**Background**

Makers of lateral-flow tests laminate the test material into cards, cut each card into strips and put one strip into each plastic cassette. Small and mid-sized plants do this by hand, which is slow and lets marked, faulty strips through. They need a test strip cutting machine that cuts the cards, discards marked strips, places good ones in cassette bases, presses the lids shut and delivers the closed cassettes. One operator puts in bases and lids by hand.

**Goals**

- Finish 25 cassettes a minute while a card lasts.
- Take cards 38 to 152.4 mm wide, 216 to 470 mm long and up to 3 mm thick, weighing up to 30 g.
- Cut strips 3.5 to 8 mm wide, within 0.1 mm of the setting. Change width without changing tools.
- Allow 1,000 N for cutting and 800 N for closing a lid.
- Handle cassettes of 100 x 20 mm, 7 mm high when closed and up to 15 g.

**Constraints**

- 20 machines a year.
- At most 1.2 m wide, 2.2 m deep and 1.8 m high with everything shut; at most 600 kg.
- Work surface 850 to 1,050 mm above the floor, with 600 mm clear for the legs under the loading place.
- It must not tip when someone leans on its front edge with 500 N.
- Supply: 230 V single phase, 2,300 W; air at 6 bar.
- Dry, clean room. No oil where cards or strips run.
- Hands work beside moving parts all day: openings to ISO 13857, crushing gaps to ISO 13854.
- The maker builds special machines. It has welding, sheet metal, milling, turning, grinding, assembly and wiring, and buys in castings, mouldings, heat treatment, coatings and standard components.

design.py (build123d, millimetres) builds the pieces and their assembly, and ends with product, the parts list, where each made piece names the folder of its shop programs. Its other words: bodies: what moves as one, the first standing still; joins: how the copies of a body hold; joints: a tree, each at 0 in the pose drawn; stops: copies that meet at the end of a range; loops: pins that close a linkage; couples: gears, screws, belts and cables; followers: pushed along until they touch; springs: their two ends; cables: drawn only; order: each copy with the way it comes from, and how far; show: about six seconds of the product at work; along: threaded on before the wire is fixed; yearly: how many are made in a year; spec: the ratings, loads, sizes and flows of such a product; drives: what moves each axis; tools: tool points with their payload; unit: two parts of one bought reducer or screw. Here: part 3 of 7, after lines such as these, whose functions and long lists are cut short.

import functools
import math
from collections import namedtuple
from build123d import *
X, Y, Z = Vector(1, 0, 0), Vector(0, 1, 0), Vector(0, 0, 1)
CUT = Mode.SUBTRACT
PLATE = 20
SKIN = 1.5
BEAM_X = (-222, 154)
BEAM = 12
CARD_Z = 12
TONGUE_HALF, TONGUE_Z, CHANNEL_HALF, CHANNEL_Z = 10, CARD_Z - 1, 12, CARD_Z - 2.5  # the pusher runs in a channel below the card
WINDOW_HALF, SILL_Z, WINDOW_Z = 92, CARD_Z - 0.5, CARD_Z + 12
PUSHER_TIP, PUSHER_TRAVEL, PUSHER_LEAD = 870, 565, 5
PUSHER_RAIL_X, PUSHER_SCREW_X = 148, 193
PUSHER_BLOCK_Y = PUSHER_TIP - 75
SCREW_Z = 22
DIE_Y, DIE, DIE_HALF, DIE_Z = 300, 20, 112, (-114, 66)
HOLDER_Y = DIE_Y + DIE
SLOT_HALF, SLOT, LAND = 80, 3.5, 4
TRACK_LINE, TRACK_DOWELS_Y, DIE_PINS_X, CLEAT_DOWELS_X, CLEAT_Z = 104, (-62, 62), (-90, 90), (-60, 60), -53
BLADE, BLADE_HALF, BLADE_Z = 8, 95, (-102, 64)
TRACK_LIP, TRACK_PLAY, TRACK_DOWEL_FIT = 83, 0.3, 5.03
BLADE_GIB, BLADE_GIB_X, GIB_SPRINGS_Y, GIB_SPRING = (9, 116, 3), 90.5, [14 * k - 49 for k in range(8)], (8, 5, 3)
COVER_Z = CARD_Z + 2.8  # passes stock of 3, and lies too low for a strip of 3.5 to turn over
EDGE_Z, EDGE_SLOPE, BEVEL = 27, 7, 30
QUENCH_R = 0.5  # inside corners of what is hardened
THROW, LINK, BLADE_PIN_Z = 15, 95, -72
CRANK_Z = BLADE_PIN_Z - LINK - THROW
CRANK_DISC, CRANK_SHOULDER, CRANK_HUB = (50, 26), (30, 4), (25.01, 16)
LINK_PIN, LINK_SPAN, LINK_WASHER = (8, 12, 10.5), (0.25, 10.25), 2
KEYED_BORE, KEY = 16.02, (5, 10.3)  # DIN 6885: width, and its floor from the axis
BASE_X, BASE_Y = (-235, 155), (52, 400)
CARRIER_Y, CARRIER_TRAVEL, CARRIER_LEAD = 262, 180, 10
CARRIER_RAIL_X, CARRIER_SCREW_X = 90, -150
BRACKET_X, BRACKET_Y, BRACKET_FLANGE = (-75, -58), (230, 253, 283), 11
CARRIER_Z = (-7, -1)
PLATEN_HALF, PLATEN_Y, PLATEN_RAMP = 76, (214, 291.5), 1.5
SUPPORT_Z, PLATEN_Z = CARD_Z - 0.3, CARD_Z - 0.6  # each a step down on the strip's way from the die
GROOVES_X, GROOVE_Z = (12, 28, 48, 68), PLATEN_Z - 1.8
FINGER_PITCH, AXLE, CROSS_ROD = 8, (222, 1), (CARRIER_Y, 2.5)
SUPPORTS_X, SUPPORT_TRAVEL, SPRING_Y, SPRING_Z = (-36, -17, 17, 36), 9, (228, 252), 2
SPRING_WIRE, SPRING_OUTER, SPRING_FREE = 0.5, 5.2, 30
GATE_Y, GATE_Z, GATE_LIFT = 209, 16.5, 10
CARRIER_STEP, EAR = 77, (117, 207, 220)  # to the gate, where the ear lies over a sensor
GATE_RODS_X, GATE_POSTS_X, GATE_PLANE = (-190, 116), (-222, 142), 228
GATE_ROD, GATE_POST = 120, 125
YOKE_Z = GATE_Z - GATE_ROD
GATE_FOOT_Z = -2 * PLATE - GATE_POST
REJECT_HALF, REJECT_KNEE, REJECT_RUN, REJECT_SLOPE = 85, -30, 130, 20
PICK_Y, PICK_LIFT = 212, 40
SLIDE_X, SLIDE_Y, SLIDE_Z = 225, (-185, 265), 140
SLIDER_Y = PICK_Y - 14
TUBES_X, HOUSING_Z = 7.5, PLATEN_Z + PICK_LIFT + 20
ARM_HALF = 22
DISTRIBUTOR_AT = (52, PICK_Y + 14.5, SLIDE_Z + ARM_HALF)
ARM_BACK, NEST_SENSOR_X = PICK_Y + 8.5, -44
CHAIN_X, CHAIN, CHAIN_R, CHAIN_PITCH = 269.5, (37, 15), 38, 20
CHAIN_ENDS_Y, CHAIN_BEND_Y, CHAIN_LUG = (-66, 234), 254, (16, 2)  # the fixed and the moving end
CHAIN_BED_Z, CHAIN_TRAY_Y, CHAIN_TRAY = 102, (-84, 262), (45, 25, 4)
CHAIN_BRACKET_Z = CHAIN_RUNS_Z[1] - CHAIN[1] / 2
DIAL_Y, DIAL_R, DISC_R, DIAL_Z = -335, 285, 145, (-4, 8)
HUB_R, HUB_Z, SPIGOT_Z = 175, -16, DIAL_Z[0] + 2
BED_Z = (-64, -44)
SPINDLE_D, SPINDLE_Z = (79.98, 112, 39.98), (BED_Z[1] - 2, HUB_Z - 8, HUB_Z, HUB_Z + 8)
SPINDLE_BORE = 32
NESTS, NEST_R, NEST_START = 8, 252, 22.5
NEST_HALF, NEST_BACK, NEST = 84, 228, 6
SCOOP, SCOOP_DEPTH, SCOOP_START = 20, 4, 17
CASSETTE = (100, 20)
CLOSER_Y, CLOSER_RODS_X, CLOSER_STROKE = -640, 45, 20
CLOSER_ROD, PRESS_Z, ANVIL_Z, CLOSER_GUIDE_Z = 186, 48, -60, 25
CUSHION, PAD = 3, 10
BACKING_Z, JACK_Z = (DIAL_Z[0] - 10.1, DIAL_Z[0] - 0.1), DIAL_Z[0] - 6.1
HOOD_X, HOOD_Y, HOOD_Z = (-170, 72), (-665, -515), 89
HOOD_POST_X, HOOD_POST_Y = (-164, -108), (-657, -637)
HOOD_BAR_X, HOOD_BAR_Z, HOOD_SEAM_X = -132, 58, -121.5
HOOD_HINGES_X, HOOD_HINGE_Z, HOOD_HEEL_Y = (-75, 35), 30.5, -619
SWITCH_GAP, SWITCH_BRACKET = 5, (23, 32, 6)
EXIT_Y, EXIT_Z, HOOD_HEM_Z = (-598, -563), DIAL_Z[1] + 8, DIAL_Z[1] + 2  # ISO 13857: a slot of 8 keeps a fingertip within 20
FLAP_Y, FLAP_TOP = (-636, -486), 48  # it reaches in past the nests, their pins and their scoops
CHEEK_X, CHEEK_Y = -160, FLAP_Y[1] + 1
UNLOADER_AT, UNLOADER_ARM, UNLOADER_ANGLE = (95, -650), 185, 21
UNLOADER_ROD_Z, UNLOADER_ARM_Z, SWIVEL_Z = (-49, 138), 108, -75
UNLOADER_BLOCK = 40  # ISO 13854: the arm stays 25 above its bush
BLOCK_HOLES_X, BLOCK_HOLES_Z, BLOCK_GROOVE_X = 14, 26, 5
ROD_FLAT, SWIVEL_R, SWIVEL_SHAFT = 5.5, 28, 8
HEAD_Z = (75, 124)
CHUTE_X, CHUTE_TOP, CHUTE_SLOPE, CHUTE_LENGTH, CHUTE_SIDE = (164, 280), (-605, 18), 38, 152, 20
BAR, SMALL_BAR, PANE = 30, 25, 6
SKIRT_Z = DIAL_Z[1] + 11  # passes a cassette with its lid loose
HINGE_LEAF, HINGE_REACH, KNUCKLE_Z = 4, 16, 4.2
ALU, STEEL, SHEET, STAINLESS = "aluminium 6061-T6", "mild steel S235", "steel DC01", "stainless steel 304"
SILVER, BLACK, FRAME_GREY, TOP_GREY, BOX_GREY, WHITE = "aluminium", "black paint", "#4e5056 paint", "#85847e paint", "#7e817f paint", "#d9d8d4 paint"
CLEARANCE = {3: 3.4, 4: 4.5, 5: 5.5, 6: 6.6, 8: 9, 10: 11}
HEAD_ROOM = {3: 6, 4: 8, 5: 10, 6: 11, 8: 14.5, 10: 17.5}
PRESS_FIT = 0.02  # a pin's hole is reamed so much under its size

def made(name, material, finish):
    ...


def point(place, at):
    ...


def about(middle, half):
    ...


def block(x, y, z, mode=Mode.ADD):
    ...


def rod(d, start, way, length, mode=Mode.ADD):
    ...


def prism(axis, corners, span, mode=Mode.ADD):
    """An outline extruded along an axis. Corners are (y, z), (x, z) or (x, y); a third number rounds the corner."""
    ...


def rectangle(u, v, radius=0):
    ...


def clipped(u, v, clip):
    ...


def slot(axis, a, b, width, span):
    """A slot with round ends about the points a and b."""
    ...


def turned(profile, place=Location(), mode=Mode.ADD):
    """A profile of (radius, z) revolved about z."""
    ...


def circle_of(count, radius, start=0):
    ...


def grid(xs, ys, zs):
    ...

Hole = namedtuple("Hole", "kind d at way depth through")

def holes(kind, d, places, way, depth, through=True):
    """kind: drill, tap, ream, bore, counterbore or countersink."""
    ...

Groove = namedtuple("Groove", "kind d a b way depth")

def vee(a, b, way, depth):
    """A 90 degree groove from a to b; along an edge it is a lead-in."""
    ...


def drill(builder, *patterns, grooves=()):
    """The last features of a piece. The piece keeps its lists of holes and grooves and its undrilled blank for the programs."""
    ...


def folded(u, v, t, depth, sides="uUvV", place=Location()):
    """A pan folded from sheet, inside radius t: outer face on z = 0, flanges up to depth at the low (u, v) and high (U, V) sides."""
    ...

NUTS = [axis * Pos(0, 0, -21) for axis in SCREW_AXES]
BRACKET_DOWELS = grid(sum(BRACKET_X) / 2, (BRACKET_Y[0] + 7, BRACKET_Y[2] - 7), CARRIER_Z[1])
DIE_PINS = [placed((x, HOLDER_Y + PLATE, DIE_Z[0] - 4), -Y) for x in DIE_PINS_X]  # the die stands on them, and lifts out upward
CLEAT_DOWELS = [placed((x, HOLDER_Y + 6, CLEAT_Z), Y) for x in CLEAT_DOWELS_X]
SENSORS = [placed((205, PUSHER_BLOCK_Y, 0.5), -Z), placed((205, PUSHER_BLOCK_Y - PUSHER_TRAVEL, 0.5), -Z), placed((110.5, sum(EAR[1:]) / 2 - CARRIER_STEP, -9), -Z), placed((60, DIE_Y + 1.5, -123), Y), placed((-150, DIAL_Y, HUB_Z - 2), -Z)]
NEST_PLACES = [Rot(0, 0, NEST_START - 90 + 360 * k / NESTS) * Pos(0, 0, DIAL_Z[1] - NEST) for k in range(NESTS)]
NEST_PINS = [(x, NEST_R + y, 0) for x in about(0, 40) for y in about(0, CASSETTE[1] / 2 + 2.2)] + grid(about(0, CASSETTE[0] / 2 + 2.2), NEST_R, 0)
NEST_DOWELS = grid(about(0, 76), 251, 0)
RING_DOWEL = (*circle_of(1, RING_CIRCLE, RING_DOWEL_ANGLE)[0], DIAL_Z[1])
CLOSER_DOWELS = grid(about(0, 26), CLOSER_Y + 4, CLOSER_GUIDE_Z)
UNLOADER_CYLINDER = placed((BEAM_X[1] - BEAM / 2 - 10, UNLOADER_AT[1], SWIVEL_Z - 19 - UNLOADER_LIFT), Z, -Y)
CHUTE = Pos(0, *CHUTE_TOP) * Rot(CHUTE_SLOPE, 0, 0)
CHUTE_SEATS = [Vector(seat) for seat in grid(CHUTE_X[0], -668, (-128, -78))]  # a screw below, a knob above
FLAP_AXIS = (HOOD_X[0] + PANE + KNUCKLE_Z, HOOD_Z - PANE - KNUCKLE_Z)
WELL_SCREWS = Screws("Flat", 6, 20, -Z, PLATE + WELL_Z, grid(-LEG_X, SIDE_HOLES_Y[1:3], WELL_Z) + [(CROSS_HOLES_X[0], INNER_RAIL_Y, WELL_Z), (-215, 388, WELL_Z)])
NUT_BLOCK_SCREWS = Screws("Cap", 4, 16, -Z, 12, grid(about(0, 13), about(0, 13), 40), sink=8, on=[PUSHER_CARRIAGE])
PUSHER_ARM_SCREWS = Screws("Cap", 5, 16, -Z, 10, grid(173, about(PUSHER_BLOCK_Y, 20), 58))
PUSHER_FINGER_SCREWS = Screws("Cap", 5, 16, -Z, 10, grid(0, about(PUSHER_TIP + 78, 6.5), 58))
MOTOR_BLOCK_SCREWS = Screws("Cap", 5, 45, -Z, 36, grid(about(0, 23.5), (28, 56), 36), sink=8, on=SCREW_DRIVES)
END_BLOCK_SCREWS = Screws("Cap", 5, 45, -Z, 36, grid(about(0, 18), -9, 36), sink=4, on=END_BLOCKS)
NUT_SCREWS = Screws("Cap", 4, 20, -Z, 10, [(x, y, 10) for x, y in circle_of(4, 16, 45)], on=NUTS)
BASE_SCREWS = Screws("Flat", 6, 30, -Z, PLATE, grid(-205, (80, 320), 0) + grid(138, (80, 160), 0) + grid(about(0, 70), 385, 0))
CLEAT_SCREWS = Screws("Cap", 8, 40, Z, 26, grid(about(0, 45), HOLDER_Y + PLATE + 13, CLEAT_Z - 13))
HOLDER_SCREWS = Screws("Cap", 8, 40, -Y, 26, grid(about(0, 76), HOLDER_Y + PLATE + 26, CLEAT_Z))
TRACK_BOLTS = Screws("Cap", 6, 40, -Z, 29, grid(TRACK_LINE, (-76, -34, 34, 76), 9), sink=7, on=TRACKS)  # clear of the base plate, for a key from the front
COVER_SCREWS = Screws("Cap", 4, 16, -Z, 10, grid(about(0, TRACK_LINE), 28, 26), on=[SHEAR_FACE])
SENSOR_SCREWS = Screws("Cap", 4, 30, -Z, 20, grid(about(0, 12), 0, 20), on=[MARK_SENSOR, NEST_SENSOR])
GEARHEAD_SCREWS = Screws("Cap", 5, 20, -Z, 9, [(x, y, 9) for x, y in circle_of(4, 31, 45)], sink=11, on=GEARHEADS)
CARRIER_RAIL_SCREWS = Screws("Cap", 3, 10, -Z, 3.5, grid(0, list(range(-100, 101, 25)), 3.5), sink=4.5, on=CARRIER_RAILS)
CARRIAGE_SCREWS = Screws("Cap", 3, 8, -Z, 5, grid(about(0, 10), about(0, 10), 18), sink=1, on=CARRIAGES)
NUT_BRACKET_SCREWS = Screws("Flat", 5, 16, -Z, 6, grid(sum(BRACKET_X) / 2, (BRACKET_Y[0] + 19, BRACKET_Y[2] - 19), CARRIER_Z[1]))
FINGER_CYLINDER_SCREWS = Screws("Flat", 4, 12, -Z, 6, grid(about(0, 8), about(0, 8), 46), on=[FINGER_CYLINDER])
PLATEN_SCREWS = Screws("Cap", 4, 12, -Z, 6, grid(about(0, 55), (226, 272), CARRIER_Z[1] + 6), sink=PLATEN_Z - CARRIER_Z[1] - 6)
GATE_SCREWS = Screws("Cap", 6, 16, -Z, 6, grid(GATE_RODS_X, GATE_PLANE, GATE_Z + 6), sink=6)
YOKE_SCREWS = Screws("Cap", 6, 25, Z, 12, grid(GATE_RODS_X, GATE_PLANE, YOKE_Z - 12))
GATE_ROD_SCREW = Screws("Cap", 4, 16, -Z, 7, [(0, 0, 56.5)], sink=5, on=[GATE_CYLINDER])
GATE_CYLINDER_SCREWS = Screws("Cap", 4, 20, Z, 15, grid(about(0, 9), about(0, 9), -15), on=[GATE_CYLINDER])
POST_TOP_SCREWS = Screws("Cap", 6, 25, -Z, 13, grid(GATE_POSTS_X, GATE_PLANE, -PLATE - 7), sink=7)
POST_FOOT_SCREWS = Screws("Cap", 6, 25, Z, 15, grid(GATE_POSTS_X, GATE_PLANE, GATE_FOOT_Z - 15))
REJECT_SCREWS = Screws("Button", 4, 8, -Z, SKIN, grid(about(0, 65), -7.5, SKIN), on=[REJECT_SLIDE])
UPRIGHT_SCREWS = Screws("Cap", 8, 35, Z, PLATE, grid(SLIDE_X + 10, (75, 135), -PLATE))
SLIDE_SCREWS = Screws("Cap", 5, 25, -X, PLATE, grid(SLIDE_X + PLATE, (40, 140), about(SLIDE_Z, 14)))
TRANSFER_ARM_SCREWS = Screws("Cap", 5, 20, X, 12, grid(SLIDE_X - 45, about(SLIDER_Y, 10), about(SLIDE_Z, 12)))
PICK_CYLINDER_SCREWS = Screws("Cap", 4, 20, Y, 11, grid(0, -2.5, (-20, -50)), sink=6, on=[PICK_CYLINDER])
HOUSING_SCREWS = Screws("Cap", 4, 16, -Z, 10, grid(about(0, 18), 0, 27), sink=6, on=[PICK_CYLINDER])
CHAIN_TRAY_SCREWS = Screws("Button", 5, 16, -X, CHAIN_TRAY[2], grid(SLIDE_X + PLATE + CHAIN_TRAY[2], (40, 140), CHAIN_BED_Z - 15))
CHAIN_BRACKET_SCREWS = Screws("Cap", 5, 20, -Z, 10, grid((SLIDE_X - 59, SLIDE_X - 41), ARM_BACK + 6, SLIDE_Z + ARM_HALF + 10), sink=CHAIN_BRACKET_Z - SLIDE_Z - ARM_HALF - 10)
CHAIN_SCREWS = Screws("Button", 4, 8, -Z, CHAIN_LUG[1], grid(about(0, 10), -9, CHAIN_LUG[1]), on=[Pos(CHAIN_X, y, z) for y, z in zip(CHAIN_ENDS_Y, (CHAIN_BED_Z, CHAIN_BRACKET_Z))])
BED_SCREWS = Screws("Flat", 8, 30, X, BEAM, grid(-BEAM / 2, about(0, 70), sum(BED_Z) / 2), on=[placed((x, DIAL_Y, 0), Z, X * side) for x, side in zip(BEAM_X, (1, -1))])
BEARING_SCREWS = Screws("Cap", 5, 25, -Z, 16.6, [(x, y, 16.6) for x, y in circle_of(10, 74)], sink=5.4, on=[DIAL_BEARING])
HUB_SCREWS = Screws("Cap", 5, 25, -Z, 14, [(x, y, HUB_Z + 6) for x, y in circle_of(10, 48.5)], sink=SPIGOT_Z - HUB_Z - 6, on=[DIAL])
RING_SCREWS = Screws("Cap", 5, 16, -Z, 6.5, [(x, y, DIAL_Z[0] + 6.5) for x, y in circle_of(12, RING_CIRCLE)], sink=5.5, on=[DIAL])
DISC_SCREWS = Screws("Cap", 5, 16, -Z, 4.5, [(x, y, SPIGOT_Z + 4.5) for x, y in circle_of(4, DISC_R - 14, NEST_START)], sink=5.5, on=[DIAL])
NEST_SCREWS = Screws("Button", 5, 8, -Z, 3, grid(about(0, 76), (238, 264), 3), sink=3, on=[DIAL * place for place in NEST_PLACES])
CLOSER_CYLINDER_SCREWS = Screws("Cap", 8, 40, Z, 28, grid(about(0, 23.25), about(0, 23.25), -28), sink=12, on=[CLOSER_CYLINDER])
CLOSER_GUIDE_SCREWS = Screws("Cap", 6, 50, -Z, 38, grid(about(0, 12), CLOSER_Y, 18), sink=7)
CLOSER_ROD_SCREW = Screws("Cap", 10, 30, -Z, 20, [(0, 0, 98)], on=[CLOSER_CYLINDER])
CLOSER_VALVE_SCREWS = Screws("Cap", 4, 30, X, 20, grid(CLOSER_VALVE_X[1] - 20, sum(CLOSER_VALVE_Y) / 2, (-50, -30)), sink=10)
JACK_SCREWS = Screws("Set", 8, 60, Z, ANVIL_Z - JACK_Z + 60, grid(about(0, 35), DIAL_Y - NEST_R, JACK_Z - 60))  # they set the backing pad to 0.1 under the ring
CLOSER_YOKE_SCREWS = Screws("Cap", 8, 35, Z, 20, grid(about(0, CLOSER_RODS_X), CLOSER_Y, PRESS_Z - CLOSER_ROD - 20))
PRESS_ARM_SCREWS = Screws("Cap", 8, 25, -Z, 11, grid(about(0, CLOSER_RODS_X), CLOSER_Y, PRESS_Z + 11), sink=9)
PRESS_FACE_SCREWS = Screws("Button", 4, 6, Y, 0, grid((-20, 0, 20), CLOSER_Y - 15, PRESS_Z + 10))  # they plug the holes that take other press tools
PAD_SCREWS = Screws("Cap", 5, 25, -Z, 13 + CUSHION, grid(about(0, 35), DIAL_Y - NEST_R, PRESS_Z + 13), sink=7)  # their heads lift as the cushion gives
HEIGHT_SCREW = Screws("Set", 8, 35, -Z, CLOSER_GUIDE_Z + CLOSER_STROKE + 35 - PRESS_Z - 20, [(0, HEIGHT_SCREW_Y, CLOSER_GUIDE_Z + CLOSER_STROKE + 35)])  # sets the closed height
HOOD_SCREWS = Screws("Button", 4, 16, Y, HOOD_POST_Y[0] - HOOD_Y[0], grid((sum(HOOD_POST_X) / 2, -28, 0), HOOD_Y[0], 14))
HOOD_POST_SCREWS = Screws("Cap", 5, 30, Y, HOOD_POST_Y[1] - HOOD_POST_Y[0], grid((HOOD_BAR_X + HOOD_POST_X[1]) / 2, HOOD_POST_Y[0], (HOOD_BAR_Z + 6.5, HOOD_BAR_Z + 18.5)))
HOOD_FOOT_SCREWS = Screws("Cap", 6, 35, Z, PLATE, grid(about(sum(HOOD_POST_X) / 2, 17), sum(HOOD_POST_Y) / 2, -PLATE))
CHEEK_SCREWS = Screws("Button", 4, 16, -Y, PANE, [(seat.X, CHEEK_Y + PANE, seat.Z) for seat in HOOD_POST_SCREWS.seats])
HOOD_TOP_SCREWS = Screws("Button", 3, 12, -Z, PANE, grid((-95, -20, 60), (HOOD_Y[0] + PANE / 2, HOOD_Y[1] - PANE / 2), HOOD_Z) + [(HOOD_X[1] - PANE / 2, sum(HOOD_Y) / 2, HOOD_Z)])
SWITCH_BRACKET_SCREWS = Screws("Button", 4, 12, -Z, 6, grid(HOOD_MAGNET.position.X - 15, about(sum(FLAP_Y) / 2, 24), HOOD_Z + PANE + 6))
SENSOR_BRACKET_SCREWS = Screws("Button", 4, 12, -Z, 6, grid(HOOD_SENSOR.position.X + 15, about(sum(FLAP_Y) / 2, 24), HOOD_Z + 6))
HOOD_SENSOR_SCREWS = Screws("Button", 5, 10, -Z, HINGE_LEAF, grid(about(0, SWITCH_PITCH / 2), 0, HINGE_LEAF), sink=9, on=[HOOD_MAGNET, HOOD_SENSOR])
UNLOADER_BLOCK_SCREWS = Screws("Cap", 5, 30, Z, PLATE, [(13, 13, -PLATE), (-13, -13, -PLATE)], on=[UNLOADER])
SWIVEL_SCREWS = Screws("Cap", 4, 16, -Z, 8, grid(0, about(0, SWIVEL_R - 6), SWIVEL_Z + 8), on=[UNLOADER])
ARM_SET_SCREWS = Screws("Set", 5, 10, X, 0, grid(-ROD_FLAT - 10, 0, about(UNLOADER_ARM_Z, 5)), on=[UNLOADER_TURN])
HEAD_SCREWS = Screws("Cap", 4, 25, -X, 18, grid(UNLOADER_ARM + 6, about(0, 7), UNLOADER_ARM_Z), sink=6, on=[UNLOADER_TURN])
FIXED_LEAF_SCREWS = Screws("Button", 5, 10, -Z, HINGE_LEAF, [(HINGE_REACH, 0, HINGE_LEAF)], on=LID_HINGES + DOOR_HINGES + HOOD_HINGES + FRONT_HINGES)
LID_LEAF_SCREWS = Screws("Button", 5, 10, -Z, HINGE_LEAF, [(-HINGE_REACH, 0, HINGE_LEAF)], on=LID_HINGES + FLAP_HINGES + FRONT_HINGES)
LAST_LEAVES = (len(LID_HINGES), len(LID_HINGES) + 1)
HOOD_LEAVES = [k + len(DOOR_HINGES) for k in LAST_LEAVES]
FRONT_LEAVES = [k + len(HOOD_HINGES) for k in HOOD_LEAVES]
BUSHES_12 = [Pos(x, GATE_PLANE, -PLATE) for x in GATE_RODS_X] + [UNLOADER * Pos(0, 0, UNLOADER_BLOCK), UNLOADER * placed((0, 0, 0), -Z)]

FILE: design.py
@made("Nut block", ALU, SILVER)
def make_nut_block():
    with BuildPart() as nut:
        prism("y", [(PUSHER_RAIL_X - 19, 28), (PUSHER_RAIL_X + 20, 28), (PUSHER_RAIL_X + 20, 2), (PUSHER_SCREW_X + 23, 2), (PUSHER_SCREW_X + 23, 48), (PUSHER_RAIL_X - 19, 48)], about(PUSHER_BLOCK_Y, 30))
        drill(nut, NUT_BLOCK_SCREWS.clear(0), PUSHER_ARM_SCREWS.taps(), NUT_SCREWS.taps(0), holes("ream", 24.03, [NUTS[0].position], -Y, 60))
    return nut.part


@made("Pusher arm", ALU, SILVER)
def make_pusher_arm():
    side, heel = PUSHER_RAIL_X - 17, PUSHER_TIP + 65
    with BuildPart() as arm:
        prism("z", [(side, PUSHER_BLOCK_Y - 30, 3), (side + 52, PUSHER_BLOCK_Y - 30, 3), (side + 52, PUSHER_BLOCK_Y + 30, 3), (side + 29, PUSHER_BLOCK_Y + 55, 12), (side + 29, heel + 26, 20), (-16, heel + 26, 3), (-16, heel, 3), (side, heel, 12)], (48, 58))
        drill(arm, PUSHER_ARM_SCREWS.clear(), PUSHER_FINGER_SCREWS.clear())
    return arm.part


@made("Pusher finger", "aluminium 7075-T6", "hard anodised aluminium")
def make_pusher_finger():
    """Its tongue follows the card into the die."""
    with BuildPart() as finger:
        prism("x", [(PUSHER_TIP, TONGUE_Z), (PUSHER_TIP + 91, TONGUE_Z), (PUSHER_TIP + 91, 48), (PUSHER_TIP + 65, 48), (PUSHER_TIP + 65, CARD_Z + 5, 0), (PUSHER_TIP + 8, CARD_Z + 5), (PUSHER_TIP + 8, CARD_Z + 3.1), (PUSHER_TIP, CARD_Z + 3.1)], about(0, TONGUE_HALF))
        drill(finger, PUSHER_FINGER_SCREWS.taps())
    return finger.part


# ---- Shear. Die, blade and tracks are drawn on the die's face: y up, z toward the carrier.


@made("Base plate", ALU, SILVER)
def make_base_plate():
    neck = DIE_Y - 16.5
    with BuildPart() as base:
        prism("z", rectangle(BASE_X, BASE_Y, 6), (-2 * PLATE, -PLATE))
        prism("z", [(-80, 65, 6.5), (80, 65, 6.5), (80, neck), (119, neck, 6.5), (119, HOLDER_Y + PLATE, 6.5), (-119, HOLDER_Y + PLATE, 6.5), (-119, neck, 6.5), (-80, neck)], (-2 * PLATE, -PLATE), CUT)
        tapped = lambda pattern, *copies: pattern.taps(*copies, through=PLATE)
        drill(base, tapped(BASE_SCREWS), tapped(WELL_SCREWS)[3:], tapped(CLEAT_SCREWS), CARRIER_RAIL_SCREWS.taps(0, 1), tapped(MOTOR_BLOCK_SCREWS, 1), tapped(END_BLOCK_SCREWS, 1), POST_TOP_SCREWS.clear(),
              holes("ream", 16, [place.position for place in BUSHES_12[:2]], -Z, PLATE), holes("tap", 12, [SENSORS[2].position - Z * 11], -Z, PLATE))
    return base.part


def card_window(axis, floor, span, mode):
    """The way of the card and its guides, with the pusher's channel in its floor."""
    prism(axis, rectangle(about(0, WINDOW_HALF), (floor, WINDOW_Z), 5.2), span, mode)
    prism(axis, rectangle(about(0, CHANNEL_HALF), (CHANNEL_Z, CARD_Z + 4), 2.6), span, mode)


@made("Die holder", ALU, SILVER)
def make_die_holder():
    back = HOLDER_Y + PLATE
    with BuildPart() as holder:
        prism("y", [(-DIE_HALF, DIE_Z[1]), (-DIE_HALF, DIE_Z[0] - 22), (-45, CRANK_Z - 40, 6), (45, CRANK_Z - 40, 6), (DIE_HALF, DIE_Z[0] - 22), (DIE_HALF, DIE_Z[1])], (HOLDER_Y, back))
        card_window("y", SILL_Z, (HOLDER_Y, back), CUT)
        bores = [Hole("bore", d, Vector(0, back, CRANK_Z), -Y, depth, depth == PLATE) for d, depth in ((50, 5.5), (47 - PRESS_FIT, 18), (42, PLATE))]  # gearbox pilot, bearing 6005, shoulder
        drill(holder, bores, TRACK_BOLTS.taps(0, 1, through=PLATE), HOLDER_SCREWS.taps(through=PLATE), GEARHEAD_SCREWS.clear(0), SENSOR_SCREWS.taps(0, through=PLATE),
              holes("ream", 8 - PRESS_FIT, [(place.position.X, back, place.position.Z) for place in DIE_PINS + CLEAT_DOWELS], -Y, PLATE), holes("tap", 12, [SENSORS[3].position + Y * (DIE - 1.5)], Y, PLATE))
    return holder.part


@made("Cleat", ALU, SILVER)
def make_cleat():
    with BuildPart() as cleat:
        block(about(0, 90), (HOLDER_Y + PLATE, HOLDER_Y + PLATE + 26), (-2 * PLATE - 26, -2 * PLATE))
        drill(cleat, CLEAT_SCREWS.clear(), HOLDER_SCREWS.clear(), holes("ream", 8.03, grid(CLEAT_DOWELS_X, HOLDER_Y + PLATE, CLEAT_Z), Y, 26))
    return cleat.part


@made("Die", "tool steel O1", "ground steel")
def make_die():
    """The dowel holes are jig-ground after hardening. The slot passes cards of 152.4 x 3; its lower edge cuts. Its ends are round, as a mill leaves them"""
    with BuildPart(mode=Mode.PRIVATE) as relief:
        card_window("z", CARD_Z, (-DIE, -LAND), Mode.ADD)
        square = relief.part
        fillet(relief.edges().group_by(Axis.Z)[-1], QUENCH_R)
    with BuildPart(mode=Mode.PRIVATE) as groove:  # behind the tip of the blade's link pin
        with BuildSketch(Plane.XY.offset(-1.5)):
            SlotCenterPoint((0, BLADE_PIN_Z - THROW), (0, BLADE_PIN_Z), 13)
        shallow = extrude(amount=3)
        fillet(groove.edges().group_by(Axis.Z)[0], QUENCH_R)
    with BuildPart() as die:
        block(about(0, DIE_HALF), DIE_Z, (-DIE, 0))
        reach, on_tracks = SLOT_HALF - SLOT / 2, lambda spots: grid(about(0, TRACK_LINE), [sum(DIE_Z) / 2 + y for y in spots], 0)
        slot("z", (-reach, CARD_Z + SLOT / 2), (reach, CARD_Z + SLOT / 2), SLOT, (-DIE, 0))
        add([relief.part, groove.part], mode=CUT)
        drill(die, holes("drill", CLEARANCE[6], on_tracks([seat.Y for seat in TRACK_BOLTS.seats]), -Z, DIE), holes("ream", TRACK_DOWEL_FIT, on_tracks(TRACK_DOWELS_Y), -Z, DIE),
              grooves=[vee(*grid(about(0, reach), CARD_Z + SLOT - 0.5, -LAND), Z, 2.4), vee(*grid(about(0, WINDOW_HALF - 6), CARD_Z + 1, -DIE), Z, 2.5)])  # lead-ins over the slot and at the back
    die.part.blank -= [square, shallow]
    return die.part


EDGE_HALF = 81
EDGE = Pos(0, EDGE_Z) * Rot(0, 0, EDGE_SLOPE)


@made("Blade", "tool steel O1", "ground steel")
def make_blade():
    rise, rake = 77 * math.tan(math.radians(EDGE_SLOPE)), math.tan(math.radians(BEVEL))
    with BuildPart(mode=Mode.PRIVATE) as bevel:
        prism("x", [(-1, -rake), ((BLADE + 1) / rake, BLADE + 1), (-1, BLADE + 1)], about(0, EDGE_HALF))
    with BuildPart(mode=Mode.PRIVATE) as groove:  # passes over a finger
        with BuildSketch(Plane.XY.offset(2.5)):
            SlotCenterPoint((0, 33), (0, 51), 5.4)
        square = extrude(amount=BLADE)
        fillet(groove.edges().group_by(Axis.Z)[0], QUENCH_R)
    grooves = [Pos(x, 0) for x in (-FINGER_PITCH, 0, FINGER_PITCH)]
    with BuildPart() as blade:
        prism("z", rectangle(about(0, BLADE_HALF), BLADE_Z, 2), (0, BLADE))
        right, left = [[(85 * side, EDGE_Z + rise * side + 17, 3.2), (77 * side, EDGE_Z + rise * side + 17, 3.2), (77 * side, EDGE_Z + rise * side)] for side in (1, -1)]  # reliefs where the wheel runs out
        prism("z", [(-85, -12, 3.2), (85, -12, 3.2), *right, *left[::-1]], (0, BLADE), CUT)
        add([place * groove.part for place in grooves], mode=CUT)
        drill(blade, holes("tap", 8, [(0, BLADE_PIN_Z, BLADE)], -Z, BLADE))
        unground = blade.part
        add(EDGE * bevel.part, mode=CUT)
    blade.part.blank, blade.part.holes = unground.blank - [place * square for place in grooves], unground.holes
    return blade.part


@made("Blade track", "phosphor bronze", "bronze")
def make_blade_track():
    """Guides the blade's edge. Its lip stands clear of the blade and carries the sprung gib."""
    (width, length, thick), spot = BLADE_GIB, COVER_SCREWS.seats[1]
    inner, lip, floor = BLADE_HALF + 0.15, BLADE + TRACK_PLAY, BLADE + TRACK_PLAY + thick
    with BuildPart() as track:
        prism("y", [(inner, 0), (DIE_HALF, 0), (DIE_HALF, 16), (TRACK_LIP, 16), (TRACK_LIP, lip), (inner, lip)], about(0, (DIE_Z[1] - DIE_Z[0]) / 2))
        slot("z", *[(BLADE_GIB_X, y) for y in about(0, (length - width) / 2)], width + 0.2, (lip, floor))
        drill(track, TRACK_BOLTS.clear(), holes("tap", 4, grid(spot.X, about(0, spot.Y - sum(DIE_Z) / 2), 16), -Z, 16), holes("ream", 5 - PRESS_FIT, grid(TRACK_LINE, TRACK_DOWELS_Y, 16), -Z, 16),
              holes("counterbore", GIB_SPRING[0] + 0.2, grid(BLADE_GIB_X, GIB_SPRINGS_Y, floor), Z, GIB_SPRING[2] - TRACK_PLAY, False))
    return track.part


@made("Blade gib", "acetal (POM)", "white plastic")
def make_blade_gib():
    """Runs dry. The two gibs press the blade on to the die with 480 N, which bears 37 N m against the link's 13, and follow wear and regrinding."""
    width, length, thick = BLADE_GIB
    with BuildPart() as gib:
        with BuildSketch(Plane.XY.offset(BLADE)):
            SlotCenterPoint((BLADE_GIB_X, 0), (BLADE_GIB_X, (length - width) / 2), width)
        extrude(amount=thick)
    return gib.part


@made("Crank", "steel C45", "blackened steel")
def make_crank():
    """It is pressed in before the gearbox, whose screws pass beside its disc"""
    (r, length), (shoulder, step), (hub, end), bore = *[(d / 2, z) for d, z in (CRANK_DISC, CRANK_SHOULDER, CRANK_HUB)], KEYED_BORE / 2
    with BuildPart() as crank:
        turned([(bore + 0.5, -end), (hub - 0.5, -end), (hub, 0.5 - end), (hub, -step), (shoulder, -step), (shoulder, 0), (r - 0.5, 0), (r, 0.5), (r, length - 0.5), (r - 0.5, length), (bore + 0.5, length), (bore, length - 0.5), (bore, 0.5 - end)])
        block((0, KEY[1]), about(0, KEY[0] / 2), (-end, length), CUT)
        drill(crank, holes("tap", 8, [(-THROW, 0, length)], -Z, 10, False), holes("tap", 5, [(r, 0, 9)], -X, r - bore - 1))
    return crank.part


@made("Link", "steel C45", "blackened steel")
def make_link():
    with BuildPart() as link:
        with BuildSketch(Plane.XY.offset(LINK_SPAN[0])):
            SlotCenterPoint((LINK / 2, 0), (LINK, 0), 26)
        extrude(amount=10)
        drill(link, holes("ream", 15.97, grid((0, LINK), 0, LINK_SPAN[1]), -Z, 10))
    return link.part


@made("Strip cover", ALU, SILVER)
def make_strip_cover():
    """Its nose reaches between the tracks to 0.5 from the blade, and strips the cut strip off it as it rises."""
    face, nose = DIE_Y - 16, PLATEN_Y[1]
    with BuildPart() as cover:
        side = [(80, GATE_Y + 10, 3), (80, face - 10, 6.5), (DIE_HALF, face - 10), (DIE_HALF, face), (PLATEN_HALF, face, 6.5), (PLATEN_HALF, nose)]
        prism("z", side + [(-u, *rest) for u, *rest in side[::-1]], (COVER_Z, CARD_Z + 10))
        block(about(0, DIE_HALF), (face - 10, face), (COVER_Z, CARD_Z + 24))
        block(about(0, FINGER_PITCH + 3), (GATE_Y, nose), (COVER_Z, CARD_Z + 5), CUT)  # passes the raised fingers
        drill(cover, COVER_SCREWS.clear(0), grooves=[vee(*grid(about(0, PLATEN_HALF - 1), nose + 1, COVER_Z), Z, 1.6)])
    return cover.part


# ---- Carrier and gate

SUPPORT_TAB = (262, 268)


@made("Carrier", ALU, "hard anodised aluminium")
def make_carrier():
    near, far, nose = PLATEN_Y[0], DIE_Y - 17, DIE_Y - BLADE - 1
    with BuildPart() as carrier:
        prism("z", [(-108, near, 3), (96, near, 3.2), (96, EAR[1], 3), (EAR[0], EAR[1], 3), (EAR[0], EAR[2], 3), (108, EAR[2], 3.2), (108, far, 3),
                    (PLATEN_HALF, far, 3.2), (PLATEN_HALF, nose, 3), (-PLATEN_HALF, nose, 3), (-PLATEN_HALF, far, 3.2), (-108, far, 3)], CARRIER_Z)
        prism("z", rectangle(about(0, FINGER_PITCH + 3), about(AXLE[0] + 1, 6.5), 3.2), CARRIER_Z, CUT)
        for x in SUPPORTS_X:  # the ends of these windows stop the supports
            prism("z", rectangle(about(x, 3.2), (SUPPORT_TAB[0] - SUPPORT_TRAVEL - 0.2, SUPPORT_TAB[1]), 1.6), CARRIER_Z, CUT)
        drill(carrier, CARRIAGE_SCREWS.clear(0, 1), NUT_BRACKET_SCREWS.clear(), FINGER_CYLINDER_SCREWS.clear(0), PLATEN_SCREWS.taps(through=6), holes("drill", 9, [(0, CARRIER_Y, CARRIER_Z[1])], -Z, 6),
              holes("ream", 5.03, BRACKET_DOWELS, -Z, 6))
    return carrier.part


@made("Platen", ALU, "hard anodised aluminium")
def make_platen():
    floor, nose = CARRIER_Z[1], PLATEN_Y[1]
    with BuildPart() as platen:
        block(about(0, PLATEN_HALF), PLATEN_Y, (floor, PLATEN_Z))
        for x in GROOVES_X:
            for side in (-1, 1):
                block(about(side * x, 2), PLATEN_Y, (GROOVE_Z, PLATEN_Z), CUT)
        prism("z", rectangle(about(0, FINGER_PITCH + 1.8), (AXLE[0] - 5.5, nose + 5), 1.6), (floor, 8.2), CUT)  # its roof stops the fingers
        slot("z", (-22.6, AXLE[0]), (22.6, AXLE[0]), 4.1, (floor, AXLE[1] + 2.05))
        for x in SUPPORTS_X:
            prism("z", rectangle(about(x, 3), (SPRING_Y[0], SPRING_Y[1] + 1), 1.6), (floor, 5.2), CUT)
            block(about(x, 1.7), (SPRING_Y[1], nose), (floor, 5.2), CUT)
            slot("z", (x, 270), (x, nose + 5), 3.4, (floor, PLATEN_Z))
        drill(platen, PLATEN_SCREWS.clear(), grooves=[vee(*grid(about(0, PLATEN_HALF + 2), nose + 1, PLATEN_Z), -Z, PLATEN_RAMP + 1)])
    return platen.part


@made("Finger", STAINLESS, "stainless steel")
def make_finger():
    y, z = AXLE
    with BuildPart() as finger:
        prism("x", [(y - 4.5, z - 4.5, 3), (y + 4, z - 4.5, 2), (y + 7, -0.8, 2), (DIE_Y - 3.5, -0.8), (DIE_Y - 3.5, SUPPORT_Z), (DIE_Y - 7.5, SUPPORT_Z), (DIE_Y - 7.5, 4, 0.5), (CARRIER_Y + 6, 5.7), (y - 4.5, 5.7, 3)], about(0, 1.5))
        drill(finger, holes("ream", 4.03, [(1.5, y, z)], -X, 3), holes("ream", 3 - PRESS_FIT, [(1.5, *CROSS_ROD)], -X, 3))
    return finger.part


@made("Support", "phosphor bronze", "bronze")
def make_support():
    """Bridges the blade's window under the strip; the bevel presses it back."""
    floor, tip = CARRIER_Z[1], DIE_Y - 0.5
    with BuildPart() as support:
        prism("x", [(SPRING_Y[1], floor), (SUPPORT_TAB[0], floor), (SUPPORT_TAB[0], floor - 4), (SUPPORT_TAB[1], floor - 4), (SUPPORT_TAB[1], floor), (tip, floor), (tip, SUPPORT_Z, 0.5), (280, SUPPORT_Z), (280, 5), (SPRING_Y[1], 5)], about(0, 1.5))
    return support.part


@made("Support spring", "spring steel", "steel")
def make_support_spring():
    with BuildPart() as spring:
        rod(SPRING_OUTER, (0, 0, 0), Z, SPRING_Y[1] - SPRING_Y[0])
        rod(SPRING_OUTER - 2 * SPRING_WIRE, (0, 0, 0), Z, SPRING_Y[1] - SPRING_Y[0], CUT)
    return spring.part


@made("Nut bracket", ALU, SILVER)
def make_nut_bracket():
    """Two dowels in its long flange take the screw's moment into the carrier."""
    axis, top, (web, edge), (tip, front, back) = -2 * PLATE - SCREW_Z, CARRIER_Z[0], BRACKET_X, BRACKET_Y
    with BuildPart() as bracket:
        prism("y", [(CARRIER_SCREW_X - 21, axis - 20, 3), (edge, axis - 20, 6), (edge, top), (web, top), (web, axis + 18, 10.5), (CARRIER_SCREW_X - 21, axis + 18, 3)], (front, back))
        block(BRACKET_X, (tip, front), (top - BRACKET_FLANGE, top))
        dowels = [Hole("ream", 5 - PRESS_FIT, Vector(x, y, top), -Z, BRACKET_FLANGE, y < front) for x, y, _ in BRACKET_DOWELS]
        drill(bracket, NUT_BRACKET_SCREWS.taps(through=BRACKET_FLANGE)[:1], NUT_BRACKET_SCREWS.taps()[1:], dowels, NUT_SCREWS.taps(1), holes("ream", 24.03, [NUTS[1].position], -Y, back - front))
    return bracket.part


@made("Gate", ALU, "hard anodised aluminium")
def make_gate():
    (left, right), (near, far), front = GATE_RODS_X, about(GATE_PLANE, 10), GATE_Y - 14
    with BuildPart() as gate:
        prism("z", [(-112, front, 3), (right + 10, front, 3), (right + 10, far, 3), (right - 14, far, 3), (right - 14, GATE_Y, 6.5), (-92, GATE_Y, 6.5), (-92, far, 3), (left - 10, far, 3), (left - 10, near, 3), (-112, near, 3.2)], (GATE_Z, GATE_Z + 12))
        for x in GROOVES_X[:2]:  # teeth that run in the platen's grooves and square the strip
            for side in (-1, 1):
                block(about(side * x, 1.5), (front, GATE_Y), (GROOVE_Z + 0.5, GATE_Z))
        drill(gate, GATE_SCREWS.clear())
    return gate.part


def tapped_rod(d, length, thread_d, depth):
    with BuildPart() as bar:
        turned([(0, 0), (d / 2 - 0.5, 0), (d / 2, 0.5), (d / 2, length - 0.5), (d / 2 - 0.5, length), (0, length)])
        if thread_d:
            drill(bar, holes("tap", thread_d, [(0, 0, 0)], Z, depth, False), holes("tap", thread_d, [(0, 0, length)], -Z, depth, False))
    return bar.part


@made("Gate rod", "hardened shaft steel", "ground steel")
def make_gate_rod():
    return tapped_rod(12, GATE_ROD, 6, 15)


@made("Gate post", ALU, SILVER)
def make_gate_post():
    return tapped_rod(16, GATE_POST, 6, 15)


@made("Gate yoke", ALU, SILVER)
def make_gate_yoke():
    with BuildPart() as yoke:
        prism("z", rectangle((GATE_RODS_X[0] - 10, GATE_RODS_X[1] + 10), about(GATE_PLANE, 10), 3), (YOKE_Z - 12, YOKE_Z))
        drill(yoke, YOKE_SCREWS.clear(), GATE_ROD_SCREW.clear(0))
    return yoke.part


@made("Gate foot", ALU, SILVER)
def make_gate_foot():
    with BuildPart() as foot:
        prism("z", rectangle((GATE_POSTS_X[0] - 12, GATE_POSTS_X[1] + 12), about(GATE_PLANE, 15), 3), (GATE_FOOT_Z - 15, GATE_FOOT_Z))
        drill(foot, POST_FOOT_SCREWS.clear(), GATE_CYLINDER_SCREWS.clear(0), REJECT_SCREWS.taps(0))
    return foot.part


@made("Reject slide", STAINLESS, "stainless steel")
def make_reject_slide():
    slope, run, knee = math.radians(REJECT_SLOPE), REJECT_RUN, REJECT_KNEE
    end, inner = Vector(knee - run * math.cos(slope), run * math.sin(slope)), SKIN * math.tan(slope / 2)
    with BuildPart() as slide:
        prism("x", [(0, 0), (knee, 0, 2 * SKIN), (end.X, end.Y), (end.X + SKIN * math.sin(slope), end.Y + SKIN * math.cos(slope)), (knee + inner, SKIN, SKIN), (0, SKIN)], about(0, REJECT_HALF))
        drill(slide, REJECT_SCREWS.clear())
    return slide.part


# ---- Transfer


@made("Transfer upright", ALU, SILVER)
def make_transfer_upright():
    with BuildPart() as upright:
        block((SLIDE_X, SLIDE_X + PLATE), (20, 160), (0, SLIDE_Z + 30))
        drill(upright, UPRIGHT_SCREWS.taps(), SLIDE_SCREWS.clear(), CHAIN_TRAY_SCREWS.taps(through=PLATE))
    return upright.part


@made("Transfer arm", ALU, SILVER)
def make_transfer_arm():
    face, back, end = SLIDE_X - 33, ARM_BACK, NEST_SENSOR_X - 18
    with BuildPart() as arm:
        prism("z", [(end, back), (face - 12, back, 6.5), (face - 12, SLIDER_Y - 20), (face, SLIDER_Y - 20), (face, back + 12), (end, back + 12)], about(SLIDE_Z, ARM_HALF))
        drill(arm, TRANSFER_ARM_SCREWS.clear(), PICK_CYLINDER_SCREWS.taps(0, through=12), SENSOR_SCREWS.taps(1, through=12), CHAIN_BRACKET_SCREWS.taps(), holes("tap", 5, [DISTRIBUTOR_AT], -Z, 9, False))
    return arm.part


@made("Chain tray", ALU, SILVER)
def make_chain_tray():
    (width, height, wall), x, z = CHAIN_TRAY, SLIDE_X + PLATE, CHAIN_BED_Z
    with BuildPart() as tray:
        prism("y", [(x, z), (x + width, z), (x + width, z - wall), (x + wall, z - wall), (x + wall, z - height), (x, z - height)], CHAIN_TRAY_Y)
        drill(tray, CHAIN_TRAY_SCREWS.clear(), CHAIN_SCREWS.taps(0, through=wall))
    return tray.part


@made("Chain bracket", ALU, SILVER)
def make_chain_bracket():
    span, foot = (CHAIN_ENDS_Y[1] - CHAIN_LUG[0], CHAIN_ENDS_Y[1]), (SLIDE_X - 67, SLIDE_X - 33)
    with BuildPart() as bracket:
        block((foot[0], CHAIN_X + CHAIN[0] / 2), span, (CHAIN_BRACKET_Z - 6, CHAIN_BRACKET_Z))
        block(foot, span, (SLIDE_Z + ARM_HALF, CHAIN_BRACKET_Z))
        drill(bracket, CHAIN_BRACKET_SCREWS.clear(), CHAIN_SCREWS.taps(1, through=6))
    return bracket.part


@made("Vacuum housing", ALU, SILVER)
def make_vacuum_housing():
    with BuildPart() as housing:
        block(about(0, 25), about(PICK_Y, 8), (HOUSING_Z, HOUSING_Z + 16))
        drill(housing, HOUSING_SCREWS.clear(0), holes("tap", 5, grid(about(0, TUBES_X), PICK_Y, HOUSING_Z), Z, 9, False), holes("tap", 5, grid(about(0, TUBES_X), PICK_Y - 8, HOUSING_Z + 11), Y, 6, False))
    return housing.part


# ---- Dial


@made("Dial bed", ALU, SILVER)
def make_dial_bed():
    with BuildPart() as bed:
        block((BEAM_X[0] + BEAM / 2, BEAM_X[1] - BEAM / 2), about(DIAL_Y, 90), BED_Z)
        rod(165.05, (0, DIAL_Y, BED_Z[1]), -Z, 2, CUT)
        rod(130, (0, DIAL_Y, BED_Z[1]), -Z, 5, CUT)
        drill(bed, BED_SCREWS.taps(0, 1), BEARING_SCREWS.taps(0, through=18), GEARHEAD_SCREWS.clear(1), holes("bore", 50, [(0, DIAL_Y, BED_Z[1] - 5)], -Z, 15), holes("tap", 12, [(SENSORS[4].position.X, DIAL_Y, BED_Z[1])], -Z, PLATE))
    return bed.part


@made("Dial spindle", "steel C45", "blackened steel")
def make_dial_spindle():
    (seat, rim, pilot), (low, flange, face, top), bore = [d / 2 for d in SPINDLE_D], SPINDLE_Z, SPINDLE_BORE / 2
    with BuildPart() as spindle:
        turned([(bore + 0.5, low), (seat - 0.5, low), (seat, low + 0.5), (seat, flange), (rim - 0.5, flange), (rim, flange + 0.5), (rim, face - 0.5), (rim - 0.5, face),
                (pilot, face), (pilot, top - 0.5), (pilot - 0.5, top), (bore + 0.5, top), (bore, top - 0.5), (bore, low + 0.5)])
        drill(spindle, holes("drill", CLEARANCE[5], [(seat.X, seat.Y, HUB_Z) for seat in HUB_SCREWS.seats], -Z, 8))
    return spindle.part


@made("Dial hub", ALU, SILVER)
def make_dial_hub():
    with BuildPart() as hub:
        rod(2 * HUB_R, (0, 0, HUB_Z), Z, DIAL_Z[0] - HUB_Z)
        rod(2 * DISC_R - 0.2, (0, 0, HUB_Z), Z, SPIGOT_Z - HUB_Z)  # centres the ring
        drill(hub, HUB_SCREWS.clear(), RING_SCREWS.taps(through=12), DISC_SCREWS.taps(through=14), holes("bore", 40, [(0, 0, SPIGOT_Z)], -Z, 14), holes("ream", 6 - PRESS_FIT, [(*RING_DOWEL[:2], DIAL_Z[0])], -Z, 12),
              holes("drill", 14, [(x, y, SPIGOT_Z) for x, y in circle_of(1, 150, 202.5)], -Z, 14))
    return hub.part


@made("Dial ring", ALU, "#b3ac9c paint")
def make_dial_ring():
    with BuildPart(mode=Mode.PRIVATE) as seat:
        prism("z", rectangle(about(0, NEST_HALF + 0.3), (NEST_BACK - 0.3, DIAL_R + 10), 3.2), (0, NEST))
    with BuildPart() as ring:
        turned([(DISC_R, DIAL_Z[0]), (DIAL_R, DIAL_Z[0]), (DIAL_R, DIAL_Z[1]), (DISC_R, DIAL_Z[1])])
        add([place * seat.part for place in NEST_PLACES], mode=CUT)
        drill(ring, RING_SCREWS.clear(), holes("ream", 6.03, [RING_DOWEL], -Z, DIAL_Z[1] - DIAL_Z[0]),
              holes("tap", 5, [point(place, (s.X, s.Y, 0)) for place in NEST_PLACES for s in NEST_SCREWS.seats], -Z, 6), holes("ream", 6 - PRESS_FIT, [point(place, at) for place in NEST_PLACES for at in NEST_DOWELS], -Z, 6))
    return ring.part


@made("Centre disc", ALU, "#aeaca2 paint")
def make_centre_disc():
    with BuildPart() as disc:
        rod(2 * DISC_R - 0.4, (0, 0, SPIGOT_Z), Z, DIAL_Z[1] - SPIGOT_Z)
        drill(disc, DISC_SCREWS.clear())
    return disc.part


@made("Nest", ALU, SILVER)
def make_nest():
    with BuildPart() as nest:
        prism("z", rectangle(about(0, NEST_HALF), (NEST_BACK, DIAL_R + 10), 3.2), (0, NEST))
        rod(2 * DIAL_R, (0, 0, 0), Z, NEST, Mode.INTERSECT)
        scoops = [Groove("ball", SCOOP, Vector(0, NEST_R + way * SCOOP_START, NEST), Vector(0, end, NEST), -Z, SCOOP_DEPTH) for way, end in ((-1, NEST_BACK - 2), (1, DIAL_R + 2))]  # for the fingers; their ends are round
        on_top = lambda places: [(x, y, NEST) for x, y, _ in places]
        drill(nest, NEST_SCREWS.clear(), holes("ream", 4 - PRESS_FIT, on_top(NEST_PINS), -Z, NEST), holes("ream", 6.03, on_top(NEST_DOWELS), -Z, NEST), grooves=scoops)
    return nest.part


# ---- Closer, unloader and chute


@made("Anvil", ALU, SILVER)
def make_anvil():
    """Carries the press cylinder and the two jack screws under the backing pad"""
    with BuildPart() as anvil:
        block(about(0, 62), (CLOSER_Y - 35, DIAL_Y - NEST_R + 15), (ANVIL_Z, -PLATE))
        drill(anvil, CLOSER_CYLINDER_SCREWS.clear(0), CLOSER_VALVE_SCREWS.taps(), CLOSER_GUIDE_SCREWS.taps(), holes("ream", 20, grid(about(0, CLOSER_RODS_X), CLOSER_Y, -PLATE), -Z, 40), JACK_SCREWS.taps(through=22),
              holes("drill", CLEARANCE[8], [(seat.X, seat.Y, -PLATE) for seat in JACK_SCREWS.seats], -Z, 20), holes("ream", 6 - PRESS_FIT, [(x, y, -PLATE) for x, y, _ in CLOSER_DOWELS], -Z, 13, False))
    return anvil.part


@made("Backing pad", "acetal (POM)", "white plastic")
def make_backing_pad():
    """Bears the ring under the whole cassette"""
    with BuildPart() as pad:
        prism("z", rectangle(about(0, CASSETTE[0] / 2), about(DIAL_Y - NEST_R, 12), 3), BACKING_Z)
        drill(pad, holes("counterbore", 8.5, [(seat.X, seat.Y, BACKING_Z[0]) for seat in JACK_SCREWS.seats], Z, JACK_Z - BACKING_Z[0], False))
    return pad.part

@made("Closer guide", ALU, SILVER)
def make_closer_guide():
    """Two dowels bring its bushes in line with the anvil's; the height screw stops on its top."""
    with BuildPart() as guide:
        block(about(0, 62), about(CLOSER_Y, 17), (0, CLOSER_GUIDE_Z))
        drill(guide, CLOSER_GUIDE_SCREWS.clear(), HOOD_SCREWS.taps()[1:], holes("ream", 20, grid(about(0, CLOSER_RODS_X), CLOSER_Y, CLOSER_GUIDE_Z), -Z, CLOSER_GUIDE_Z), holes("ream", 6.03, CLOSER_DOWELS, -Z, CLOSER_GUIDE_Z))
    return guide.part


@made("Closer rod", "hardened shaft steel", "ground steel")
def make_closer_rod():
    return tapped_rod(16, CLOSER_ROD, 8, 18)


@made("Closer yoke", ALU, SILVER)
def make_closer_yoke():
    top = PRESS_Z - CLOSER_ROD
    with BuildPart() as yoke:
        prism("z", rectangle(about(0, 58), about(CLOSER_Y, 15), 5), (top - 20, top))
        drill(yoke, CLOSER_YOKE_SCREWS.clear(), CLOSER_ROD_SCREW.clear(0))
    return yoke.part


@made("Press arm", ALU, SILVER)
def make_press_arm():
    with BuildPart() as arm:
        prism("z", rectangle(about(0, 58), (CLOSER_Y - 15, DIAL_Y - NEST_R + 14), 5), (PRESS_Z, PRESS_Z + 20))
        drill(arm, PRESS_ARM_SCREWS.clear(), PRESS_FACE_SCREWS.taps(), PAD_SCREWS.clear(), HEIGHT_SCREW.taps(through=20))
    return arm.part


PAD_OUTLINE = rectangle(about(0, CASSETTE[0] / 2), about(DIAL_Y - NEST_R, CASSETTE[1] / 2), 2)


@made("Press cushion", "rubber", "black rubber")
def make_press_cushion():
    with BuildPart() as cushion:
        prism("z", PAD_OUTLINE, (PRESS_Z - CUSHION, PRESS_Z))
        drill(cushion, holes("drill", CLEARANCE[5], [(seat.X, seat.Y, PRESS_Z) for seat in PAD_SCREWS.seats], -Z, CUSHION))
    return cushion.part


@made("Press pad", ALU, "hard anodised aluminium")
def make_press_pad():
    with BuildPart() as pad:
        prism("z", PAD_OUTLINE, (PRESS_Z - CUSHION - PAD, PRESS_Z - CUSHION))
        drill(pad, PAD_SCREWS.taps(through=PAD))
    return pad.part


HOOD_LEFT = HOOD_POST_X[1] + 1


@made("Hood sill", ALU, SILVER)
def make_hood_sill():
    with BuildPart() as sill:
        block((HOOD_POST_X[0], HOOD_X[1] - PANE - 1), (HOOD_Y[0], HOOD_POST_Y[0]), (0, HOOD_HINGE_Z - 0.5))
        drill(sill, HOOD_SCREWS.clear(), FIXED_LEAF_SCREWS.taps(*FRONT_LEAVES, through=HOOD_POST_Y[0] - HOOD_Y[0]))
    return sill.part


@made("Hood front", "PC", "clear")
def make_hood_front():
    """The hood swings forward on two hinges, which takes its safety switch away from the flap's magnet."""
    with BuildPart() as wall:
        block((HOOD_LEFT, HOOD_X[1]), (HOOD_Y[0], HOOD_Y[0] + PANE), (HOOD_HINGE_Z + 0.5, HOOD_Z - PANE))
        drill(wall, LID_LEAF_SCREWS.taps(*HOOD_LEAVES, through=PANE), HOOD_TOP_SCREWS.taps()[:6:2])
    return wall.part


@made("Hood side", "PC", "clear")
def make_hood_side():
    """Its heel stands on the wing. Closed cassettes leave through its slot, 22 from the pad."""
    front, back, heel = HOOD_Y[0] + PANE, HOOD_Y[1] - PANE, HOOD_HEEL_Y
    with BuildPart() as wall:
        prism("x", [(front, 0), (heel, 0), (heel, HOOD_HEM_Z, 3.2), (EXIT_Y[0], HOOD_HEM_Z), (EXIT_Y[0], EXIT_Z, 3.2), (EXIT_Y[1], EXIT_Z, 3.2), (EXIT_Y[1], HOOD_HEM_Z), (back, HOOD_HEM_Z), (back, HOOD_Z - PANE), (front, HOOD_Z - PANE)], (HOOD_X[1] - PANE, HOOD_X[1]))
        drill(wall, HOOD_TOP_SCREWS.taps()[6:])
    return wall.part


@made("Hood back", "PC", "clear")
def make_hood_back():
    """It stands wholly inside the ring of nests, so that no pin or scoop passes under it."""
    with BuildPart() as wall:
        block((HOOD_LEFT, HOOD_X[1]), (HOOD_Y[1] - PANE, HOOD_Y[1]), (HOOD_HEM_Z, HOOD_Z - PANE))
        drill(wall, HOOD_TOP_SCREWS.taps()[1:6:2])
    return wall.part


@made("Hood top", "PC", "clear")
def make_hood_top():
    """Its left edge lies on the ledge of the hood bar."""
    with BuildPart() as top:
        block((HOOD_SEAM_X + 0.5, HOOD_X[1]), HOOD_Y, (HOOD_Z - PANE, HOOD_Z))
        drill(top, HOOD_TOP_SCREWS.clear(), SENSOR_BRACKET_SCREWS.taps(through=PANE))
    return top.part


@made("Hood flap", "PC", "clear")
def make_hood_flap():
    """Cassettes run in under it, 120 from the pad. A finger or a lid that stands too high swings it inward, which lifts its magnet off the safety switch."""
    with BuildPart() as flap:
        block((HOOD_X[0], HOOD_X[0] + PANE), FLAP_Y, (SKIRT_Z, HOOD_Z))
        drill(flap, LID_LEAF_SCREWS.taps(*LAST_LEAVES, through=PANE))
    return flap.part


@made("Flap top", "PC", "clear")
def make_flap_top():
    with BuildPart() as top:
        block((HOOD_X[0], HOOD_X[0] + FLAP_TOP), FLAP_Y, (HOOD_Z, HOOD_Z + PANE))
        drill(top, SWITCH_BRACKET_SCREWS.taps(through=PANE))
    return top.part


@made("Hood post", ALU, SILVER)
def make_hood_post():
    with BuildPart() as post:
        block(HOOD_POST_X, HOOD_POST_Y, (0, HOOD_Z - PANE))
        drill(post, HOOD_POST_SCREWS.clear(), HOOD_SCREWS.taps()[:1], HOOD_FOOT_SCREWS.taps())
    return post.part


@made("Hood bar", ALU, SILVER)
def make_hood_bar():
    """Reaches over the dial from the post: the flap hangs under its flange, and the hood rests on its ledge."""
    left, right, seam, ledge = FLAP_AXIS[0] + KNUCKLE_Z, HOOD_POST_X[1], HOOD_SEAM_X - 0.5, HOOD_Z - PANE
    with BuildPart() as bar:
        prism("y", [(HOOD_BAR_X, HOOD_BAR_Z), (right, HOOD_BAR_Z), (right, ledge), (seam, ledge), (seam, HOOD_Z), (left, HOOD_Z), (left, ledge), (HOOD_BAR_X, ledge)], (HOOD_POST_Y[1], CHEEK_Y))
        drill(bar, HOOD_POST_SCREWS.taps(), CHEEK_SCREWS.taps(), FIXED_LEAF_SCREWS.taps(*HOOD_LEAVES, through=PANE))
    return bar.part


@made("Hood cheek", "PC", "clear")
def make_hood_cheek():
    """Closes the entry on the side of the dial's centre, behind the flap and inside the ring of nests."""
    with BuildPart() as cheek:
        block((CHEEK_X, HOOD_POST_X[1] + PANE), (CHEEK_Y, CHEEK_Y + PANE), (HOOD_HEM_Z, HOOD_Z - PANE))
        drill(cheek, CHEEK_SCREWS.clear())
    return cheek.part


@made("Hood return", "PC", "clear")
def make_hood_return():
    with BuildPart() as wall:
        block((HOOD_POST_X[1], HOOD_POST_X[1] + PANE), (HOOD_Y[1] + 3, CHEEK_Y), (HOOD_HEM_Z, HOOD_Z - PANE))
    return wall.part


def upright_bracket(k, side, foot, fixing):
    """Holds magnet or switch upright; the slots in its foot set the gap between them."""
    (x, y, z), (reach, half, t) = HOOD_SENSOR_SCREWS.on[k].position, SWITCH_BRACKET
    with BuildPart() as bracket:
        prism("y", [(x + side * reach, foot), (x, foot), (x, z + 10), (x + side * t, z + 10), (x + side * t, foot + t), (x + side * reach, foot + t)], about(y, half))
        for seat in fixing.seats:
            slot("z", (seat.X - 2, seat.Y), (seat.X + 2, seat.Y), CLEARANCE[4], (foot, foot + t))
        drill(bracket, HOOD_SENSOR_SCREWS.taps(k, through=t))
    return bracket.part


@made("Switch bracket", ALU, SILVER)
def make_switch_bracket():
    return upright_bracket(0, -1, HOOD_Z + PANE, SWITCH_BRACKET_SCREWS)


@made("Sensor bracket", ALU, SILVER)
def make_sensor_bracket():
    return upright_bracket(1, 1, HOOD_Z, SENSOR_BRACKET_SCREWS)


@made("Unloader block", ALU, SILVER)
def make_unloader_block():
    """Its front has two counterbored cross holes and a groove for the hose."""
    half = UNLOADER_BLOCK / 2
    cross = grid(about(0, BLOCK_HOLES_X), -half, BLOCK_HOLES_Z)
    with BuildPart() as guide:
        prism("z", clipped(about(0, half), about(0, half), 1), (0, UNLOADER_BLOCK))
        drill(guide, UNLOADER_BLOCK_SCREWS.taps(), holes("ream", 16, [(0, 0, 0)], Z, UNLOADER_BLOCK), holes("drill", CLEARANCE[4], cross, Y, UNLOADER_BLOCK), holes("counterbore", HEAD_ROOM[4], cross, Y, 4, False),
              grooves=[vee(*grid(BLOCK_GROOVE_X, -half, (-3, UNLOADER_BLOCK + 3)), Y, 2.5)])
    return guide.part


ROD_FLAT_Z = about(UNLOADER_ARM_Z - UNLOADER_ROD_Z[0], 10)


@made("Unloader rod", "hardened shaft steel", "ground steel")
def make_unloader_rod():
    with BuildPart() as bar:
        add(tapped_rod(12, UNLOADER_ROD_Z[1] - UNLOADER_ROD_Z[0], None, 0))
        block((-ROD_FLAT - 1, -ROD_FLAT), about(0, 6), ROD_FLAT_Z, CUT)  # for the arm's set screws
    return bar.part


@made("Swivel plate", ALU, SILVER)
def make_swivel_plate():
    reach = UNLOADER_CYLINDER.position.X - UNLOADER_AT[0]
    with BuildPart() as plate:
        prism("z", rectangle((-SWIVEL_R, reach + 8), about(0, SWIVEL_R + 1), 4), (SWIVEL_Z, SWIVEL_Z + 8))
        drill(plate, SWIVEL_SCREWS.clear(), holes("drill", CLEARANCE[5], grid(reach, about(0, 22), SWIVEL_Z + 8), -Z, 8), holes("ream", 14.03, [(0, 0, SWIVEL_Z + 8)], -Z, 8))
    return plate.part


@made("Unloader arm", ALU, SILVER)
def make_unloader_arm():
    end = UNLOADER_ARM - 12
    with BuildPart() as arm:
        prism("z", [(-16, -12), (18, -12), (26, -7, 8), (end - 30, -7, 8), (end - 22, -12), (end, -12), (end, 12), (end - 22, 12), (end - 30, 7, 8), (26, 7, 8), (18, 12), (-16, 12)], about(UNLOADER_ARM_Z, 10))
        drill(arm, holes("ream", 12.03, [(0, 0, UNLOADER_ARM_Z + 10)], -Z, 20), holes("tap", 5, [(-16, 0, seat.Z) for seat in ARM_SET_SCREWS.seats], X, 12), HEAD_SCREWS.taps())
    return arm.part


@made("Unloader head", ALU, SILVER)
def make_unloader_head():
    with BuildPart() as head:
        block(about(UNLOADER_ARM, 12), about(0, 14), HEAD_Z)
        drill(head, HEAD_SCREWS.clear(), holes("tap", 5, [(UNLOADER_ARM, 0, HEAD_Z[0])], Z, 7, False), holes("tap", 5, [(UNLOADER_ARM, 0, HEAD_Z[1])], -Z, 7, False),
              holes("drill", 4.2, [(UNLOADER_ARM, 0, HEAD_Z[1])], -Z, HEAD_Z[1] - HEAD_Z[0]))
    return head.part


@made("Chute", STAINLESS, "stainless steel")
def make_chute():
    with BuildPart() as chute:
        folded(CHUTE_X, (-CHUTE_LENGTH, 0), SKIN, CHUTE_SIDE, "uU")
    return chute.part


@made("Chute bracket", STAINLESS, "stainless steel")
def make_chute_bracket():
    on_chute = lambda run, up: tuple(point(CHUTE, (0, -run, up)))[1:]
    span = (CHUTE_X[0] - 4, CHUTE_X[0])
    with BuildPart() as bracket:
        prism("x", [on_chute(62, 10), (*on_chute(240, 10), 3), (*on_chute(240, -8), 3), (-712, -186, 6), (-652, -152, 6), (-652, -25, 3)], span)
        prism("x", [(-691, -56, 2), (-730, -87, 2), (-730, -160, 2), (-713, -171, 2), (-691, -158, 2)], span, CUT)
        prism("x", [(-735, -91, 2), (-779, -127, 2), (-735, -156, 2)], span, CUT)
        for seat in CHUTE_SEATS:
            slot("x", (seat.Y, seat.Z - 6), (seat.Y, seat.Z + 6), 6.6, span)
    return bracket.part
